We need a rear wheel hub bearing for a small car's undriven axle: the unit that the wheel bolts to and turns on. It's for new cars and for spares, 200,000 a year. A garage should slide it on, do up one nut and drive off, with no setting and no greasing for the life of the car, and it mustn't fall apart in their hands first. It's a mid-priced part, so cost matters, but not ahead of safety. Keep it under 1.7 kg, and under 130 mm across to fit inside the brake drum.

The car is fixed. The stub axle stands still: 30 mm diameter, a 2.5 mm fillet at its shoulder, 40 mm between shoulder and nut. The nut is M22 x 1.5, tightened to 200 to 300 Nm. The wheel, with the drum behind it, seats 44 mm outboard of that shoulder. Both have a 58 mm centre bore with a 1.5 mm chamfer, and take four M12 x 1.25 bolts on a 98 mm circle. Two M8 screws locate the drum on the same circle, opposite each other and midway between bolts. A 53 mm dust cap closes the wheel side; the other side gets road water and salt. The speed sensor faces the inboard side, 36.5 mm from the axis, its tip 46 mm inboard of the wheel's seat. It has no magnet of its own, reads across 0.5 to 1.5 mm and wants 48 pulses a turn.

In a hard corner, count on 4 kN upward at the wheel's seat plus 2.5 kN inward at the tyre, 290 mm from the axis. Speed goes to 1,800 rpm, temperature from -40 to 120 °C. We're a normal bearing maker: forging, casting, machining, heat treatment, grinding, presswork, wire and strip forming, plastic and rubber moulding and coating, in house or close by, and the usual catalogue suppliers.

The designer's answer:

## What a corner does to the bearing

The side force tilts the hub with 2.5 kN × 290 mm = 725 Nm. The wheel load acts 24 mm outboard of the middle of the 40 mm axle seat and takes off 4 kN × 24 mm = 96 Nm. That leaves 629 Nm. Tilting, not the car's weight, sizes the bearing.

## Design decisions

1. **The hub is its own outer ring.** A separate bearing pressed into a hub needs another ring. With a 5 mm wall, 35 mm wide at 33.8 mm mean radius, it adds 2π × 33.8 × 5 × 35 mm³ of steel, or 0.29 kg. That takes a 1.6 kg unit to 1.9 kg, over the limit. So both raceways are ground into one C45 forging.

2. **Two ball rows, back to back.** The rows stand 16 mm apart on a 52 mm circle, with 35° contact. Their contact lines meet the axis 2 × (8 + 26 tan 35°) = 52.4 mm apart, so the tilt becomes a pair of 12.0 kN forces. With half the wheel load on each row, the inboard row carries 14 kN and the outboard row 10 kN the other way. Face to face, the base would be 2 × (26 tan 35° - 8) = 20.4 mm and the pair 31 kN. Taper rollers would carry more, but they slide on their end ribs, and balls stay within the static limit in this corner. I estimate 3,560 MPa at the worst ball, against the 4,200 MPa of ISO 76.

3. **Fourteen 10.5 mm balls a row.** Their centres are 11.57 mm apart, which leaves 0.87 mm of cage between pockets that have 0.1 mm of play a side. Fifteen balls would leave 0.11 mm. The groove radii are 0.52 of the ball's diameter inside and 0.53 outside.

4. **The nut clamps; it does not adjust.** Bearings set by feel at the nut would break the "no setting" rule. Here two 20 mm inner rings of 100Cr6 meet in the middle. Their raceways are ground so that the balls hold the rings 0.005 mm apart. The nut closes that gap and squeezes the rings by an estimated 0.025 mm more at 250 Nm, giving 0.03 mm of preload. At 300 Nm the clamp is about 300 Nm / (0.18 × 22 mm) = 76 kN. The contact between the rings, 31.6 to 35.6 mm across, then sees 76,000 / 211 = 360 MPa, which hardened steel takes.

5. **A sprung clip holds the rings until then.** An open channel of spring steel snaps into a groove in each ring's thin end. It lets them part by 0.45 mm. Clamped, it has 0.45 mm of free length and carries none of the nut's force.

6. **The outboard row sits behind a smaller opening.** The wheel's bore limits the pilot to 58 mm, while the raceway is 62.6 mm across. The raceway is therefore an undercut behind a 52.5 mm seal seat. The cage goes in from inboard, its claws springing 0.7 mm a side past the rib between the rows. The balls follow one by one through the pilot. The inboard raceway is open toward its end, so that row goes in as a set.

7. **The flange follows the bolts.** It is 117 mm across, which leaves 3.5 mm outside the M12 threads, and 12.6 mm thick, which leaves 12 mm of thread between countersinks, a full diameter. A 10 mm flange would leave 9.4 mm, only 0.78 of the diameter, and stripped threads can lose a wheel. The pilot is 57.96 mm across, and the 1 mm fillet at its root stays inside the chamfer of the wheel's bore.

8. **Three lips and a labyrinth inboard.** Lips running straight on the inner ring would save a part, but an axial lip would have no face to run on. A stainless slinger on the ring gives that face, a sleeve for two radial lips, and a rim 0.4 mm from the turning seal. Water meets the gap first, then the axial lip, the dirt lip and the grease lip.

9. **One lip outboard.** The dust cap keeps the weather out there. The outboard ring steps down from 50.5 to 45 mm behind its shoulder; without the step, the ring would leave only 1 mm inside the seal's seat.

10. **A magnetic ring for the sensor.** A toothed ring needs a sensor with its own magnet. Ferrite-filled nitrile with 48 pole pairs makes its own field; each pole is 2π × 36.4 / 96 = 2.4 mm long. Its magnetic steel carrier presses over the hub's ground end, and its inner edge overlaps the inboard seal and keeps it in.

## Making 200,000 a year

- **Hub:** forged, turned at both ends, drilled, tapped, induction hardened at the raceways, ground and honed. The barrel stays as forged, so it has 3° of draft and a 6 mm root fillet.
- **Inner rings:** forged, turned, hardened through and ground. The raceway is open on the joint side, so a formed wheel reaches it.
- **Cages:** injection moulded in PA6-GF30. A ring inside the pitch circle and claws outside it let two mould halves pass each other in every pocket.
- **Retainer:** coiled from channel-section spring strip.
- **Seal cases, slinger, carrier:** drawn from 0.61 mm sheet. The cases are DC01, phosphated for the bond; the other two are 430 stainless, sized in the die for their press fits.
- **Seals and magnet:** nitrile rubber, vulcanised onto their steel rings. The magnet then gets its 96 poles on a magnetiser. The seals' rubber makes the fit in the hub, so their cases need no grinding.
- **Bought:** 28 balls a unit, 100Cr6, sorted by size; the magnet's nitrile, ready mixed with ferrite; and the magnetiser.

## Closing the unit without loading the balls

1. Push the outboard cage in from inboard and hold it on a plug. Snap its balls in through the pilot.
2. Fill the other cage and put that set in from inboard. Meter in 7 g of grease.
3. Put the outboard ring in through the pilot.
4. Snap the retainer onto the inboard ring and push both in until it clicks.
5. Grease the outboard seal and press it in over a fitting cone, with a tool that stops on the pilot's end.
6. Put the slinger into the greased inboard seal. Press both home with one stepped tool, with the hub and the inner rings each backed from below, so that the pressing force does not pass through the balls.
7. Press the encoder onto the hub's ground end.

## Check against the brief

- **Axle, wheel, drum screws, cap:** met. The rings are 40 mm wide together with a 30 mm bore, and the wheel's seat is 44 mm from the shoulder; the M8 holes share the bolts' 98 mm circle, and the cap's bore is 53 mm. The nut's seat is open: it must bear on the outboard ring outside 35.6 mm, beyond a plain M22 nut's face. The buyer must confirm a wide enough flange on the nut, or a thick, hardened washer must go under it.
- **Mass:** met, about 1.64 kg; the hub alone is about 1.22 kg. Of that, the 2.6 mm of flange that completes the wheel bolts' thread takes 2.6 mm × 5,350 mm² of steel, or 0.11 kg. The unit fits under 1.7 kg, but closely enough that a forged sample must be weighed.
- **Room in the drum:** met, 117 mm against 130 mm.
- **Sensor:** the gap is met at 1.0 mm. The 48 pulses are to be tested: the ring's 96 poles pass as 96 / 2 = 48 pairs a turn, one pulse each, if their field is strong enough. We have no ferrite compound or magnetiser of our own, and without both the ring gives no signal, so we buy both, which adds to the unit's cost. Before release we must count the pulses on a sample, at gaps from 0.5 to 1.5 mm.
- **Corner load:** to be tested. The estimated contact pressure is within ISO 76; the flange and barrel must still be worked out, fatigue included. A 6 kN sideways knock on a kerb would reach an estimated 4,730 MPa and dent the raceways. The buyer must say what knock to expect; surviving this one takes larger balls on a wider circle, which adds mass.
- **No setting, 200 to 300 Nm:** to be tested. The preload rises with the torque. I expect the preload to vanish once the hub is about 40 K warmer than the rings. That difference must be measured behind a hot drum; if it occurs, more preload must be ground in.
- **Holds together before fitting:** to be tested. The clip has 0.4 mm of catch, but its pull-out force has yet to be worked out. At the full 0.45 mm of parting, though, the axial lip, with 0.4 mm of bite, comes free until the nut is tight. Narrower clip grooves must keep the parting below that bite.
- **1,800 rpm:** to be tested. The axial lip, at 28.9 mm radius, rubs at 5.4 m/s.
- **-40 to 120 °C:** to be tested. Nitrile is near its limit at both ends.
- **Sealed and greased for life:** to be tested. The rows' rating life to ISO 281 isn't known yet; it must be calculated from loads that the buyer gives.
- **Cost at 200,000 a year:** the processes suit the volume; still to be costed.
- **Other weak spots:** snapping in the outboard balls strains the cage by an estimated 1.17%, just under the 1.2% it springs back from. Moulded cages must prove it; if they stay spread, the pockets need less catch. The M12 threads engage for a full diameter only if the car's wheel bolts reach through the 12.6 mm flange. We must check that, and that the brake leaves room for the flange's back, 12.6 mm inboard of the wheel's seat. Stripping must be tested.

design.py (build123d, millimetres) builds the pieces and their assembly, and ends with product, the parts list, where each made piece names the folder of its shop programs. Its other words: bodies: what moves as one, the first standing still; joins: how the copies of a body hold; joints: a tree, each at 0 in the pose drawn; flexible: thin and springy; couples: gears, screws, belts and cables; order: each copy with the way it comes from, and how far; show: about six seconds of the product at work; stands: false if it is held, hung or bolted down; mounted: what a wall, door or bench holds; planet: wheels on a carrier; part_of: the larger machine; carries: the load of its use; yearly: how many are made in a year; spec: the ratings, loads, sizes and flows of such a product.

FILE: design.py
"""Rear wheel hub bearing unit: a flanged outer ring that turns on two rows of balls round two standing inner rings."""

from math import cos, radians, sin, sqrt, tan

from build123d import *


# Sections are drawn as (radius, height); heights count from the end of the wheel pilot.
# Hub, outside
PILOT_R, PILOT_H = 57.96 / 2, 13  # spigot for a wheel with a 58 centre bore
FLANGE_R, FLANGE_T, RIM_EDGE = 58.5, 12.6, 0.3  # thick enough for a full diameter of wheel bolt thread between countersinks
RIM_CHAMFER, PILOT_FILLET = 1.5, 1  # on the wheel's side
BACK_Z = PILOT_H + FLANGE_T
BARREL_R, BARREL_Z = 38, 49  # where the forged barrel ends
DRAFT, ROOT_FILLET = 3, 6
ENCODER_SEAT_R, HUB_H = 36.5, 56.2  # plain ground seat and end face
EDGE, SEAT_FILLET = 0.5, 0.6  # chamfers and inside corners of the seats
BOLT_CIRCLE_R, BOLTS, BOLT_D, BOLT_PITCH = 49, 4, 12, 1.25  # for M12 x 1.25 wheel bolts on 4 x 98
PINS, PIN_D, PIN_PITCH = 2, 8, 1.25  # for the M8 pins that locate the brake drum
TAPPED = [(BOLTS, 180 / BOLTS, BOLT_D, BOLT_PITCH), (PINS, 0, PIN_D, PIN_PITCH)]  # count, first angle, thread
SINK = 0.3  # countersinks, beyond the thread

BALL_D, BALLS, PITCH_R, CONTACT = 10.5, 14, 26, 35
PRELOAD = 0.03  # negative axial clearance, clamped on the axle
NUT_SQUEEZE = 0.025  # the inner rings give this much of it under the axle nut at 250 Nm; the rest is a gap between them, drawn closed
JOINT_Z, ROW = 37, 8  # where the inner rings meet; from there to each row
INNER_GROOVE, OUTER_GROOVE = 0.52 * BALL_D, 0.53 * BALL_D


def groove_centre(offset):
    """A point on the contact line, outward from the ball's centre; heights count from the joint."""
    return PITCH_R + offset * cos(radians(CONTACT)), ROW - offset * sin(radians(CONTACT))


INNER_R, INNER_Z = groove_centre(INNER_GROOVE - BALL_D / 2)
INNER_Z -= (PRELOAD - NUT_SQUEEZE) / 2
OUTER_R, OUTER_Z = groove_centre(BALL_D / 2 - OUTER_GROOVE)

# Hub, inside
RIB_R = 27.9  # shoulder between the rows, high enough for the balls' track in a corner
CAP_BORE_R, CAP_BORE_H, OUT_LEAD = 26.5, 15.5, 1.5  # takes a 53 dust cap; lead-in for the seal
IN_SEAT_R, IN_SEAT_Z, BALL_LEAD = 34, 51, 0.3  # the seal's seat, and the chamfer that leads the ball set in
OUT_SEAT_R, OUT_SEAT_Z = 26.25, 17  # the seal's seat, and where its back lies
RELIEF = 45  # slope from the outboard raceway to that seat

# Inner rings; heights count from the thin end
BORE_R, RING_H = 15, 20  # for a 30 stub axle
MOUTH_W, MOUTH_H, MOUTH_ARC = 2.8, 3.8, 5.5  # clears the fillet at the axle's shoulder
IN_LAND_R = 25.25  # also the shoulder of both raceways
OUT_LAND_R, SHOULDER_Z, LAND_Z = 22.5, 14.4, 15.1  # steps down behind the shoulder, to leave room for the seal
LAND_LEAD = 0.9  # length of the lead-in for slinger and lips
JOINT_CHAMFER_W, JOINT_CHAMFER_H = 0.8, 1.4
NOSE_R, RAMP_Z = 18.5, 6
LEAD_W, LEAD_H = 0.7, 1.3  # lead-in that spreads the retainer
NOTCH_R = 17.9  # floor of the grooves for the retainer, which lets the rings part by 0.45
IN_NOTCH = 2.35, 0.6  # near wall and width of the groove that locates the retainer
OUT_NOTCH = 2.2, 1.1  # of the groove that it snaps into, with 0.2 to spare at the wall and 0.4 at the collar
COLLAR_R = 19.3  # backs the spread retainer while the other ring is pushed in

# Retainer: an open ring of channel section
CLIP_R, CLIP_W, CLIP_H, CLIP_T, CLIP_ARC = 18.9, 5.8, 0.8, 0.4, 335
CLIP_FREE = 10  # coiled so many degrees tighter than it sits, so that it hugs the rings
CLIP_TAIL = 2  # straight end by which the coiler grips it

# Cage: its posts slant from a ring inside the pitch circle to claws outside it; heights count from the balls' centres
CAGE_BORE_R, CAGE_SPLIT_R, CAGE_R = 23.4, 26.3, 28.6  # a ball has to pass a catch of 0.25 a side or more, whichever way it leaves
CAGE_RIB, CLAW_ROOT, CLAW_H = 6.8, 5, 2.4
CLAW_LAND, CLAW_TIP_R = 0.6, 27.3  # the slope between them leads the claws past the hub's rib
POCKET_R, CAGE_DRAFT, SPLIT_DRAFT = BALL_D / 2 + 0.1, 1, 3

# Pressed rings and their rubber
SHEET, BEND = 0.61, 0.7  # thickness and inside radius
GRIP = 0.05  # interference of slinger and carrier, a side; their sleeves are sized in the die
COVER, SQUEEZE = 0.85, 0.15  # rubber round the seal cases, and how far the hub's seats squeeze it
SEAL_LEAD_W, SEAL_LEAD_H = 0.4, 0.8  # lead-in of that rubber
BAND_FOOT_Z, BAND_TOP_Z = 0.3, 2.6  # the inboard cover grips by one raised band, with room under it to bulge
COVER_PLAY = 0.1  # above the band it stands clear of the seat, which makes room for the rubber that the fit displaces
IN_CASE_H, IN_CASE_BORE_R = 3.9, 28.4  # its rubber ends below the hub's face, so the encoder carrier seats on steel alone
OUT_CASE_H, OUT_CASE_BORE_R = 3.1, 24
SLINGER_R, LABYRINTH = 31, 0.4  # its rim, and the gap from there to the seal
SLINGER_Z, SLINGER_H, SLINGER_RIM = 51, 5.9, 1.7  # depths of sleeve and rim
STEP_R, STEP_W, STEP_H = 27.4, 0.6, 0.6
CARRIER_BORE_R, CARRIER_H = 32.6, 7.2  # its edge lies over the inboard seal and keeps it in
MAGNET_BORE_R, TRACK_R, MAGNET_R = 34, 35.4, 37.9
MAGNET_T, MAGNET_STEP, MAGNET_H = 1.2, 0.4, 3
POLE_PAIRS = 48

# Lips, each pressing about 0.1 N/mm; heights count from the underside of their cases
LIP_T, LIP_FILLET = 0.9, 0.25  # the thinnest lip that the mould fills, and the radius at its root
LIP_RAKE = 0.2  # cuts its end back to an edge that is steep toward what it holds back
HEEL_R = 29.8  # foot of the stiff heel that keeps the three inboard lips from levering each other
FORK, CREST = (27, 2.2), (27.6, 4.2)  # where the two radial lips and the axial lip leave it
GREASE_Z, DIRT_Z, AXIAL_R, OUT_LIP_Z = 0.9, 3.3, 28.9, 1.6  # where their edges lie
GREASE_BITE, DIRT_BITE, AXIAL_BITE, OUT_BITE = 0.2, 0.35, 0.4, 0.35  # how far each is moulded into the face that it runs on

# Middle lines of the pressed rings
MID = SHEET / 2
IN_WALL_R, OUT_WALL_R = (cover_r - COVER - MID for cover_r in (IN_SEAT_R - COVER_PLAY, OUT_SEAT_R + SQUEEZE))
IN_CASE_LINE = [(IN_CASE_BORE_R, MID), (IN_WALL_R, MID), (IN_WALL_R, IN_CASE_H)]
OUT_CASE_LINE = [(OUT_CASE_BORE_R, MID), (OUT_WALL_R, MID), (OUT_WALL_R, OUT_CASE_H)]
CARRIER_LINE = [(CARRIER_BORE_R, MID), (ENCODER_SEAT_R - GRIP + MID, MID), (ENCODER_SEAT_R - GRIP + MID, SHEET - CARRIER_H)]
SLEEVE_R, DISC_Z = IN_LAND_R - GRIP + MID, SLINGER_H - MID
SLINGER_LINE = [(SLEEVE_R, 0), (SLEEVE_R, DISC_Z - STEP_H), (STEP_R, DISC_Z - STEP_H), (STEP_R + STEP_W, DISC_Z),
                (SLINGER_R - MID, DISC_Z), (SLINGER_R - MID, SLINGER_H - SLINGER_RIM)]


def lip(root, edge, side):
    """A lip as moulded: the root of its flank, its sealing edge, and its back at the tip and at the root. Fitted, it bends aside."""
    root, edge = Vector(root), Vector(edge)
    along = (edge - root).normalized()
    back = along.rotate(Axis.Z, 90 * side) * LIP_T
    return [(point.X, point.Y) for point in (root, edge, edge + back - along * LIP_RAKE, root + back)]


GREASE_LIP = lip(FORK, (SLEEVE_R + MID - GREASE_BITE, GREASE_Z), 1)
DIRT_LIP = lip(FORK, (SLEEVE_R + MID - DIRT_BITE, DIRT_Z), -1)
AXIAL_LIP = lip(CREST, (AXIAL_R, SLINGER_Z - IN_SEAT_Z + DISC_Z - MID + AXIAL_BITE), -1)
OUT_LIP = lip((OUT_CASE_BORE_R - COVER, SHEET), (OUT_LAND_R - OUT_BITE, OUT_LIP_Z), -1)


def cage_split(z):
    """Where the cage's ring and posts meet its claws."""
    return CAGE_SPLIT_R + z * tan(radians(SPLIT_DRAFT)), z


def barrel_r(z):
    return BARREL_R + (BARREL_Z - z) * tan(radians(DRAFT))


def outer_raceway(stock=0):
    """The hub's raceways as (radius, height from the joint): at the rib, at the bottom, and where the relief begins."""
    radius = OUTER_GROOVE - stock
    return ((RIB_R, OUTER_Z - sqrt(radius**2 - (RIB_R - OUTER_R) ** 2)), (OUTER_R + radius, OUTER_Z),
            (OUTER_R + radius * cos(radians(RELIEF)), OUTER_Z + radius * sin(radians(RELIEF))))


def inner_raceway(stock=0):
    """An inner ring's raceway: at its bottom and at the shoulder."""
    radius = INNER_GROOVE - stock
    return (INNER_R - radius, INNER_Z), (IN_LAND_R + stock, INNER_Z + sqrt(radius**2 - (INNER_R - IN_LAND_R - stock) ** 2))


def land(land_r):
    """An inner ring's outside, from its shoulder to its broad face."""
    step = [(IN_LAND_R, SHOULDER_Z), (land_r, LAND_Z)] if land_r < IN_LAND_R else []
    return [*step, (land_r, RING_H - LAND_LEAD), (land_r - EDGE, RING_H)]


def corners(sketch, *points):
    return [sketch.vertices().sort_by_distance(p)[0] for p in points]


def make_hub_body():
    """The hub before it is drilled."""
    (_, rib), (bottom_r, bottom), (relief_r, relief) = outer_raceway()
    throat_z, root = JOINT_Z - relief - (relief_r - OUT_SEAT_R) / tan(radians(RELIEF)), (barrel_r(BACK_Z), BACK_Z)
    with BuildPart() as hub:
        with BuildSketch(Plane.XZ) as section:
            with BuildLine():
                Polyline((OUT_SEAT_R, throat_z), (OUT_SEAT_R, CAP_BORE_H + OUT_LEAD),
                         (CAP_BORE_R, CAP_BORE_H), (CAP_BORE_R, 0), (PILOT_R, 0), (PILOT_R, PILOT_H),
                         (FLANGE_R, PILOT_H), (FLANGE_R, BACK_Z), root, (BARREL_R, BARREL_Z), (ENCODER_SEAT_R, BARREL_Z),
                         (ENCODER_SEAT_R, HUB_H), (IN_SEAT_R, HUB_H), (IN_SEAT_R, IN_SEAT_Z), (bottom_r, IN_SEAT_Z),
                         (bottom_r, JOINT_Z + bottom))
                RadiusArc((bottom_r, JOINT_Z + bottom), (RIB_R, JOINT_Z + rib), OUTER_GROOVE)
                Line((RIB_R, JOINT_Z + rib), (RIB_R, JOINT_Z - rib))
                RadiusArc((RIB_R, JOINT_Z - rib), (relief_r, JOINT_Z - relief), OUTER_GROOVE)
                Line((relief_r, JOINT_Z - relief), (OUT_SEAT_R, throat_z))
            make_face()
            fillet(corners(section, root), ROOT_FILLET)
            fillet(corners(section, (PILOT_R, PILOT_H)), PILOT_FILLET)
            fillet(corners(section, (IN_SEAT_R, IN_SEAT_Z), (ENCODER_SEAT_R, BARREL_Z)), SEAT_FILLET)
            chamfer(corners(section, (CAP_BORE_R, 0), (PILOT_R, 0), (IN_SEAT_R, HUB_H)), EDGE)
            chamfer(corners(section, (bottom_r, IN_SEAT_Z)), BALL_LEAD)
            chamfer(corners(section, (FLANGE_R, PILOT_H)), RIM_CHAMFER)
            chamfer(corners(section, (FLANGE_R, BACK_Z)), RIM_EDGE)
            chamfer(corners(section, (ENCODER_SEAT_R, HUB_H)), 2 * EDGE)
        revolve()
    return hub.part


def make_hub():
    with BuildPart() as hub:
        add(make_hub_body())
        for count, angle, d, _ in TAPPED:
            with PolarLocations(BOLT_CIRCLE_R, count, angle):
                Hole(d / 2, HUB_H * 2)
                with Locations((0, 0, BACK_Z), Location((0, 0, PILOT_H), (180, 0, 0))):
                    Cone(d / 2 + SINK - 2, d / 2 + SINK + 2, 4, mode=Mode.SUBTRACT)
    return hub.part


def make_inner_ring(land_r, notch_z, notch_w):
    bottom, shoulder = inner_raceway()
    nose_h = notch_z + notch_w
    mouth, bore = (BORE_R + MOUTH_W, RING_H), (BORE_R, RING_H - MOUTH_H)
    with BuildPart() as ring:
        with BuildSketch(Plane.XZ):
            with BuildLine():
                Polyline(shoulder, *land(land_r), mouth)
                RadiusArc(bore, mouth, MOUTH_ARC)
                Polyline(bore, (BORE_R, JOINT_CHAMFER_H), (BORE_R + JOINT_CHAMFER_W, 0), (NOSE_R - LEAD_W, 0), (NOSE_R, LEAD_H),
                         (NOSE_R, nose_h), (COLLAR_R, nose_h), (bottom[0], RAMP_Z), bottom)
                RadiusArc(bottom, shoulder, INNER_GROOVE)
            make_face()
            with Locations((NOTCH_R, notch_z)):
                Rectangle(NOSE_R, notch_w, align=Align.MIN, mode=Mode.SUBTRACT)
        revolve()
    return ring.part


def make_inboard_ring():
    return make_inner_ring(IN_LAND_R, *IN_NOTCH)


def make_outboard_ring():
    return make_inner_ring(OUT_LAND_R, *OUT_NOTCH)


def make_retainer():  # keeps the inner rings together until the axle nut clamps them
    with BuildPart() as clip:
        with BuildSketch(Plane.XZ) as section:
            with Locations((CLIP_R, 0)):
                Rectangle(CLIP_H, CLIP_W, align=(Align.MAX, Align.CENTER))
            with Locations((CLIP_R - CLIP_T, 0)):
                Rectangle(CLIP_H, CLIP_W - 2 * CLIP_T, align=(Align.MAX, Align.CENTER), mode=Mode.SUBTRACT)
        revolve(revolution_arc=CLIP_ARC)
        extrude(Plane.XZ * section.sketch_local, CLIP_TAIL, dir=(0, -1, 0))
    return clip.part


def make_ball():
    with BuildPart() as ball:
        Sphere(BALL_D / 2)
    return ball.part


def pocketed(outline, turn):
    """A ring with a round-bottomed pocket for each ball, open upward, or downward if turned by 180."""
    with BuildPart() as pocket:
        with BuildSketch(Plane.XZ):
            with BuildLine():
                floor = CenterArc((0, 0), POCKET_R, -90, 90 - CAGE_DRAFT)
                wall = PolarLine(floor @ 1, BALL_D, 90 - CAGE_DRAFT)
                Polyline(wall @ 1, (0, (wall @ 1).Y), floor @ 0)
            make_face()
        revolve()
    with BuildPart() as ring:
        with BuildSketch(Plane.XZ):
            Polygon(outline, align=None)
        revolve()
        with PolarLocations(PITCH_R, BALLS):
            add(pocket.part, rotation=(turn, 0, 0), mode=Mode.SUBTRACT)
    return ring.part


def make_cage():
    lean, tip = tan(radians(CAGE_DRAFT)), cage_split(CLAW_H)
    with BuildPart() as cage:  # the ring cups the balls from below and the claws from above, so nothing is undercut
        add(pocketed([(CAGE_BORE_R - CAGE_RIB * lean, -CAGE_RIB), cage_split(-CAGE_RIB), tip, (CAGE_BORE_R, 0)], 0))
        add(pocketed([cage_split(-CLAW_ROOT), (CAGE_R - CLAW_LAND * lean, 0), (CAGE_R, CLAW_LAND), (CLAW_TIP_R, CLAW_H), tip], 180))
    return cage.part


def sheet_section(line):
    """One thickness of sheet along a middle line, with rounded bends."""
    with BuildSketch() as section:
        with BuildLine():
            FilletPolyline(line, radius=BEND + MID)
        trace(line_width=SHEET)
    return section.sketch


def pressed_ring(line):
    with BuildPart() as ring:
        with BuildSketch(Plane.XZ):
            add(sheet_section(line))
        revolve()
    return ring.part


def make_inboard_case():
    return pressed_ring(IN_CASE_LINE)


def make_outboard_case():
    return pressed_ring(OUT_CASE_LINE)


def make_slinger():
    return pressed_ring(SLINGER_LINE)


def make_encoder_carrier():
    return pressed_ring(CARRIER_LINE)


def make_inboard_seal():
    band_r, cover_r, lining_r = IN_SEAT_R + SQUEEZE, IN_SEAT_R - COVER_PLAY, SLINGER_R + LABYRINTH
    top, web_z = IN_CASE_H + COVER, SHEET + COVER
    with BuildPart() as seal:
        with BuildSketch(Plane.XZ) as section:
            Polygon((IN_CASE_BORE_R, SHEET), (IN_WALL_R - BEND, MID), (IN_WALL_R, MID + BEND), (IN_WALL_R, BAND_FOOT_Z),
                    (band_r - SEAL_LEAD_W, BAND_FOOT_Z), (band_r, BAND_FOOT_Z + SEAL_LEAD_H), (band_r, BAND_TOP_Z),
                    (cover_r, BAND_TOP_Z + band_r - cover_r), (cover_r, top), (lining_r, top), (lining_r, web_z), (HEEL_R, web_z),
                    *AXIAL_LIP[::-1], *DIRT_LIP[::-1], *GREASE_LIP[1:], align=None)
            fillet(corners(section, (lining_r, web_z), AXIAL_LIP[3], DIRT_LIP[3], FORK, GREASE_LIP[3]), LIP_FILLET)
            add(sheet_section(IN_CASE_LINE), mode=Mode.SUBTRACT)
        revolve()
    return seal.part


def make_outboard_seal():  # one lip, as the dust cap keeps the weather out; pressed in by its flat back
    cover_r, top = OUT_SEAT_R + SQUEEZE, OUT_CASE_H + COVER
    with BuildPart() as seal:
        with BuildSketch(Plane.XZ):
            Polygon((OUT_CASE_BORE_R - COVER, -COVER), (cover_r, -COVER), (cover_r, top - SEAL_LEAD_H), (cover_r - SEAL_LEAD_W, top),
                    (OUT_WALL_R - MID, top), (OUT_WALL_R - MID, OUT_CASE_H), (OUT_WALL_R, MID + BEND), (OUT_WALL_R - BEND, MID),
                    (OUT_CASE_BORE_R, SHEET), *OUT_LIP[::-1], align=None)
            add(sheet_section(OUT_CASE_LINE), mode=Mode.SUBTRACT)
        revolve()
    return seal.part


def make_encoder_magnet():
    wall_r, top = ENCODER_SEAT_R - GRIP + MID, SHEET + MAGNET_T
    with BuildPart() as magnet:
        with BuildSketch(Plane.XZ) as section:
            Polygon((MAGNET_BORE_R, MID), (wall_r - BEND, MID), (wall_r, MID - BEND), (wall_r, top - MAGNET_H), (MAGNET_R, top - MAGNET_H), (MAGNET_R, top),
                    (TRACK_R, top), (TRACK_R, top - MAGNET_STEP), (MAGNET_BORE_R, top - MAGNET_STEP), align=None)
            fillet(corners(section, (MAGNET_R, top)), EDGE)
            add(sheet_section(CARRIER_LINE), mode=Mode.SUBTRACT)
        revolve()
    return magnet.part


if __name__ == "__main__":
    inboard, outboard = Location((0, 0, JOINT_Z)), Location((0, 0, JOINT_Z), (180, 0, 0))
    row, pockets = Pos(Z=ROW), PolarLocations(PITCH_R, BALLS).locations
    in_seal, out_seal, encoder = Pos(Z=IN_SEAT_Z), Pos(Z=OUT_SEAT_Z + COVER), Pos(Z=HUB_H)
    ball, cage = make_ball(), make_cage()
    assembly = Compound(children=[
        Location() * make_hub(),  # Hub-1
        inboard * make_inboard_ring(),  # Inboard ring-1
        outboard * make_outboard_ring(),  # Outboard ring-1
        inboard * make_retainer(),  # Retainer-1
        inboard * row * cage,  # Cage-1
        outboard * row * cage,  # Cage-2
        *[Pos(Z=JOINT_Z + side * ROW) * pocket * ball for side in (1, -1) for pocket in pockets],  # Ball
        in_seal * make_inboard_case(),  # Inboard seal case-1
        in_seal * make_inboard_seal(),  # Inboard seal-1
        Pos(Z=SLINGER_Z) * make_slinger(),  # Slinger-1
        out_seal * make_outboard_case(),  # Outboard seal case-1
        out_seal * make_outboard_seal(),  # Outboard seal-1
        encoder * make_encoder_carrier(),  # Encoder carrier-1
        encoder * make_encoder_magnet(),  # Encoder magnet-1
    ])

UP, DOWN = [0, 0, 1], [0, 0, -1]
WHEEL_LOAD, SIDE_LOAD, TYRE_R = 4000, 2500, 290  # outer wheel in a hard corner; on the car, the road lies toward -y
SIN, COS = sin(radians(CONTACT)), cos(radians(CONTACT))
CAGE_RATIO = (1 + BALL_D / 2 * COS / PITCH_R) / 2  # turns of a cage for one of the hub
BALL_RATIO = CAGE_RATIO * (PITCH_R - BALL_D / 2 * COS) / (BALL_D / 2)  # turns of a ball in its pocket
# Each ball: its name, its row, the row's side of the joint, and its direction from the axis
SET = [(f"Ball-{n * BALLS + k + 1}", row, side, cos(radians(360 * k / BALLS)), sin(radians(360 * k / BALLS)))
       for n, (row, side) in enumerate((("inboard", 1), ("outboard", -1))) for k in range(BALLS)]
NAMES = [name for name, *_ in SET]
SNAP = 5.5  # how far inward and along the axis a ball lies before it snaps into its pocket

product = {
    "name": "Wheel hub bearing unit",
    "yearly": 200000,

    "pieces": {
        "Hub": {"folder": "hub", "material": "steel C45", "finish": "#82837f steel"},
        "Inboard ring": {"folder": "inboard_ring", "material": "bearing steel 100Cr6", "finish": "bright steel"},
        "Outboard ring": {"folder": "outboard_ring", "material": "bearing steel 100Cr6", "finish": "bright steel"},
        "Retainer": {"folder": "retainer", "material": "spring steel", "finish": "steel", "flexible": True},
        "Cage": {"folder": "cage", "material": "PA6-GF30", "finish": "black plastic", "flexible": True},  # a springy comb, its walls 1.4 on average
        "Ball": {"bought": f"BALL {BALL_D}"},  # 100Cr6, hardened, lapped and sorted by size
        "Inboard seal case": {"folder": "inboard_case", "material": "steel DC01", "finish": "phosphated steel"},
        "Inboard seal": {"folder": "inboard_seal", "material": "rubber NBR", "finish": "#505153 rubber"},
        "Slinger": {"folder": "slinger", "material": "stainless steel 430", "finish": "stainless steel"},
        "Outboard seal case": {"folder": "outboard_case", "material": "steel DC01", "finish": "phosphated steel"},
        "Outboard seal": {"folder": "outboard_seal", "material": "rubber NBR", "finish": "#505153 rubber"},
        "Encoder carrier": {"folder": "encoder_carrier", "material": "stainless steel 430", "finish": "#80685a paint"},  # the brown is bonding primer
        "Encoder magnet": {"folder": "encoder_magnet", "material": "rubber NBR", "finish": "#665a58 rubber"},  # bought ready mixed with ferrite; magnetised after moulding
    },
    "bodies": {
        "axle": ["Inboard ring-1", "Outboard ring-1", "Retainer-1", "Slinger-1"],
        "hub": ["Hub-1", "Inboard seal case-1", "Inboard seal-1", "Outboard seal case-1", "Outboard seal-1", "Encoder carrier-1", "Encoder magnet-1"],
        "inboard cage": ["Cage-1"],
        "outboard cage": ["Cage-2"],
        **{name.lower(): [name] for name in NAMES},
    },

    "joins": [  # the cages also snap over their balls, which turn in them and so take no join
        ["Retainer-1", "Inboard ring-1", "snap"], ["Retainer-1", "Outboard ring-1", "snap"],
        ["Slinger-1", "Inboard ring-1", "press"],
        ["Inboard seal-1", "Hub-1", "press"], ["Inboard seal-1", "Inboard seal case-1", "overmould"],
        ["Outboard seal-1", "Hub-1", "press"], ["Outboard seal-1", "Outboard seal case-1", "overmould"],
        ["Encoder carrier-1", "Hub-1", "press"], ["Encoder magnet-1", "Encoder carrier-1", "overmould"],
    ],
    "joints": [
        {"name": "wheel", "type": "hinge", "on": "axle", "moves": "hub", "at": [0, 0, JOINT_Z], "axis": UP},
        {"name": "inboard row", "type": "hinge", "on": "axle", "moves": "inboard cage", "at": [0, 0, JOINT_Z + ROW], "axis": UP},
        {"name": "outboard row", "type": "hinge", "on": "axle", "moves": "outboard cage", "at": [0, 0, JOINT_Z - ROW], "axis": UP},
        *[{"name": f"{name} spin", "type": "hinge", "on": f"{row} cage", "moves": name.lower(), "at": [PITCH_R * x, PITCH_R * y, JOINT_Z + side * ROW],
           "axis": [side * SIN * x, side * SIN * y, COS]} for name, row, side, x, y in SET],
    ],
    "couples": [
        {"follows": "inboard row", "drive": "wheel", "ratio": CAGE_RATIO, "between": [NAMES[0], "Inboard ring-1"], "friction": True, "planet": True},
        {"follows": "outboard row", "drive": "wheel", "ratio": CAGE_RATIO, "between": [NAMES[BALLS], "Outboard ring-1"], "friction": True, "planet": True},
        *[{"follows": f"{name} spin", "drive": "wheel", "ratio": BALL_RATIO, "between": [name, "Hub-1"], "friction": True, "planet": True} for name in NAMES],
    ],
    "order": [
        {"put": ["Hub-1"]},
        # The outboard row is wider than the pilot, so its cage goes in first: the claws spring past the rib, and a plug holds it at its height.
        # Its balls then come through the pilot and snap into the pockets from inside, which space them and hold them in the raceway.
        {"put": ["Cage-2"], "from": UP, "travel": 40},
        *[{"put": [name], "path": [[-SNAP * x, -SNAP * y, -SNAP], [0, 0, -JOINT_Z]]} for name, _, _, x, y in SET[BALLS:]],
        {"group": "ball set", "steps": [{"put": ["Cage-1"]}, *[{"put": [name], "from": [-x, -y, 1], "travel": 12} for name, _, _, x, y in SET[:BALLS]]]},
        {"put": ["@ball set"], "from": UP, "travel": 30},
        # Here 7 g of grease is metered into the rows, and 1 g between and onto the lips of the seals; it is no piece
        {"put": ["Outboard ring-1"], "from": DOWN, "travel": 45},
        {"group": "ring", "steps": [{"put": ["Inboard ring-1"]}, {"put": ["Retainer-1"], "from": DOWN, "travel": 10}]},
        {"put": ["@ring"], "from": UP, "travel": 30},
        # The three rubbers are not put on: they are vulcanised onto their steel rings in the mould
        {"group": "outboard seal", "steps": [{"put": ["Outboard seal case-1"]}, {"put": ["Outboard seal-1"], "from": UP, "travel": 10}]},
        # The cap's bore centres the seal, a fitting cone leads its lip onto the ring, and the press tool stops on the pilot's end.
        {"put": ["@outboard seal"], "from": DOWN, "travel": 30},
        # The slinger goes into its seal over a fitting cone; a stepped tool presses both home together, so the balls take no force.
        {"group": "cassette", "steps": [{"put": ["Inboard seal case-1"]}, {"put": ["Inboard seal-1"], "from": UP, "travel": 10},
                                        {"put": ["Slinger-1"], "from": UP, "travel": 10}]},
        {"put": ["@cassette"], "from": UP, "travel": 15},
        {"group": "encoder", "steps": [{"put": ["Encoder carrier-1"]}, {"put": ["Encoder magnet-1"], "from": UP, "travel": 10}]},
        {"put": ["@encoder"], "from": UP, "travel": 15},
    ],
    "show": [{"move": {"wheel": 720}, "seconds": 6, "steady": True}],
    "part_of": "rear axle of a car",
    "stands": False,
    "mounted": ["Inboard ring-1"],  # both inner rings are clamped on the stub axle by its nut
    "carries": [{"on": ["Hub-1"], "newtons": WHEEL_LOAD, "way": [0, 1, 0]}],
    "spec": {
        "size": [2 * FLANGE_R, 2 * FLANGE_R, HUB_H + SHEET + MAGNET_T],
        "grams": 1640,
        "mates": [["Hub-1", f"PCD {2 * BOLT_CIRCLE_R}"], ["Hub-1", f"M{BOLT_D}x{BOLT_PITCH}"]],
        "loads": [{"on": "Hub-1", "newtons": WHEEL_LOAD, "way": [0, 1, 0], "at": [0, -PILOT_R, PILOT_H]},
                  {"on": "Hub-1", "newtons": SIDE_LOAD, "way": UP, "at": [0, -TYRE_R, PILOT_H]}],
    },
}
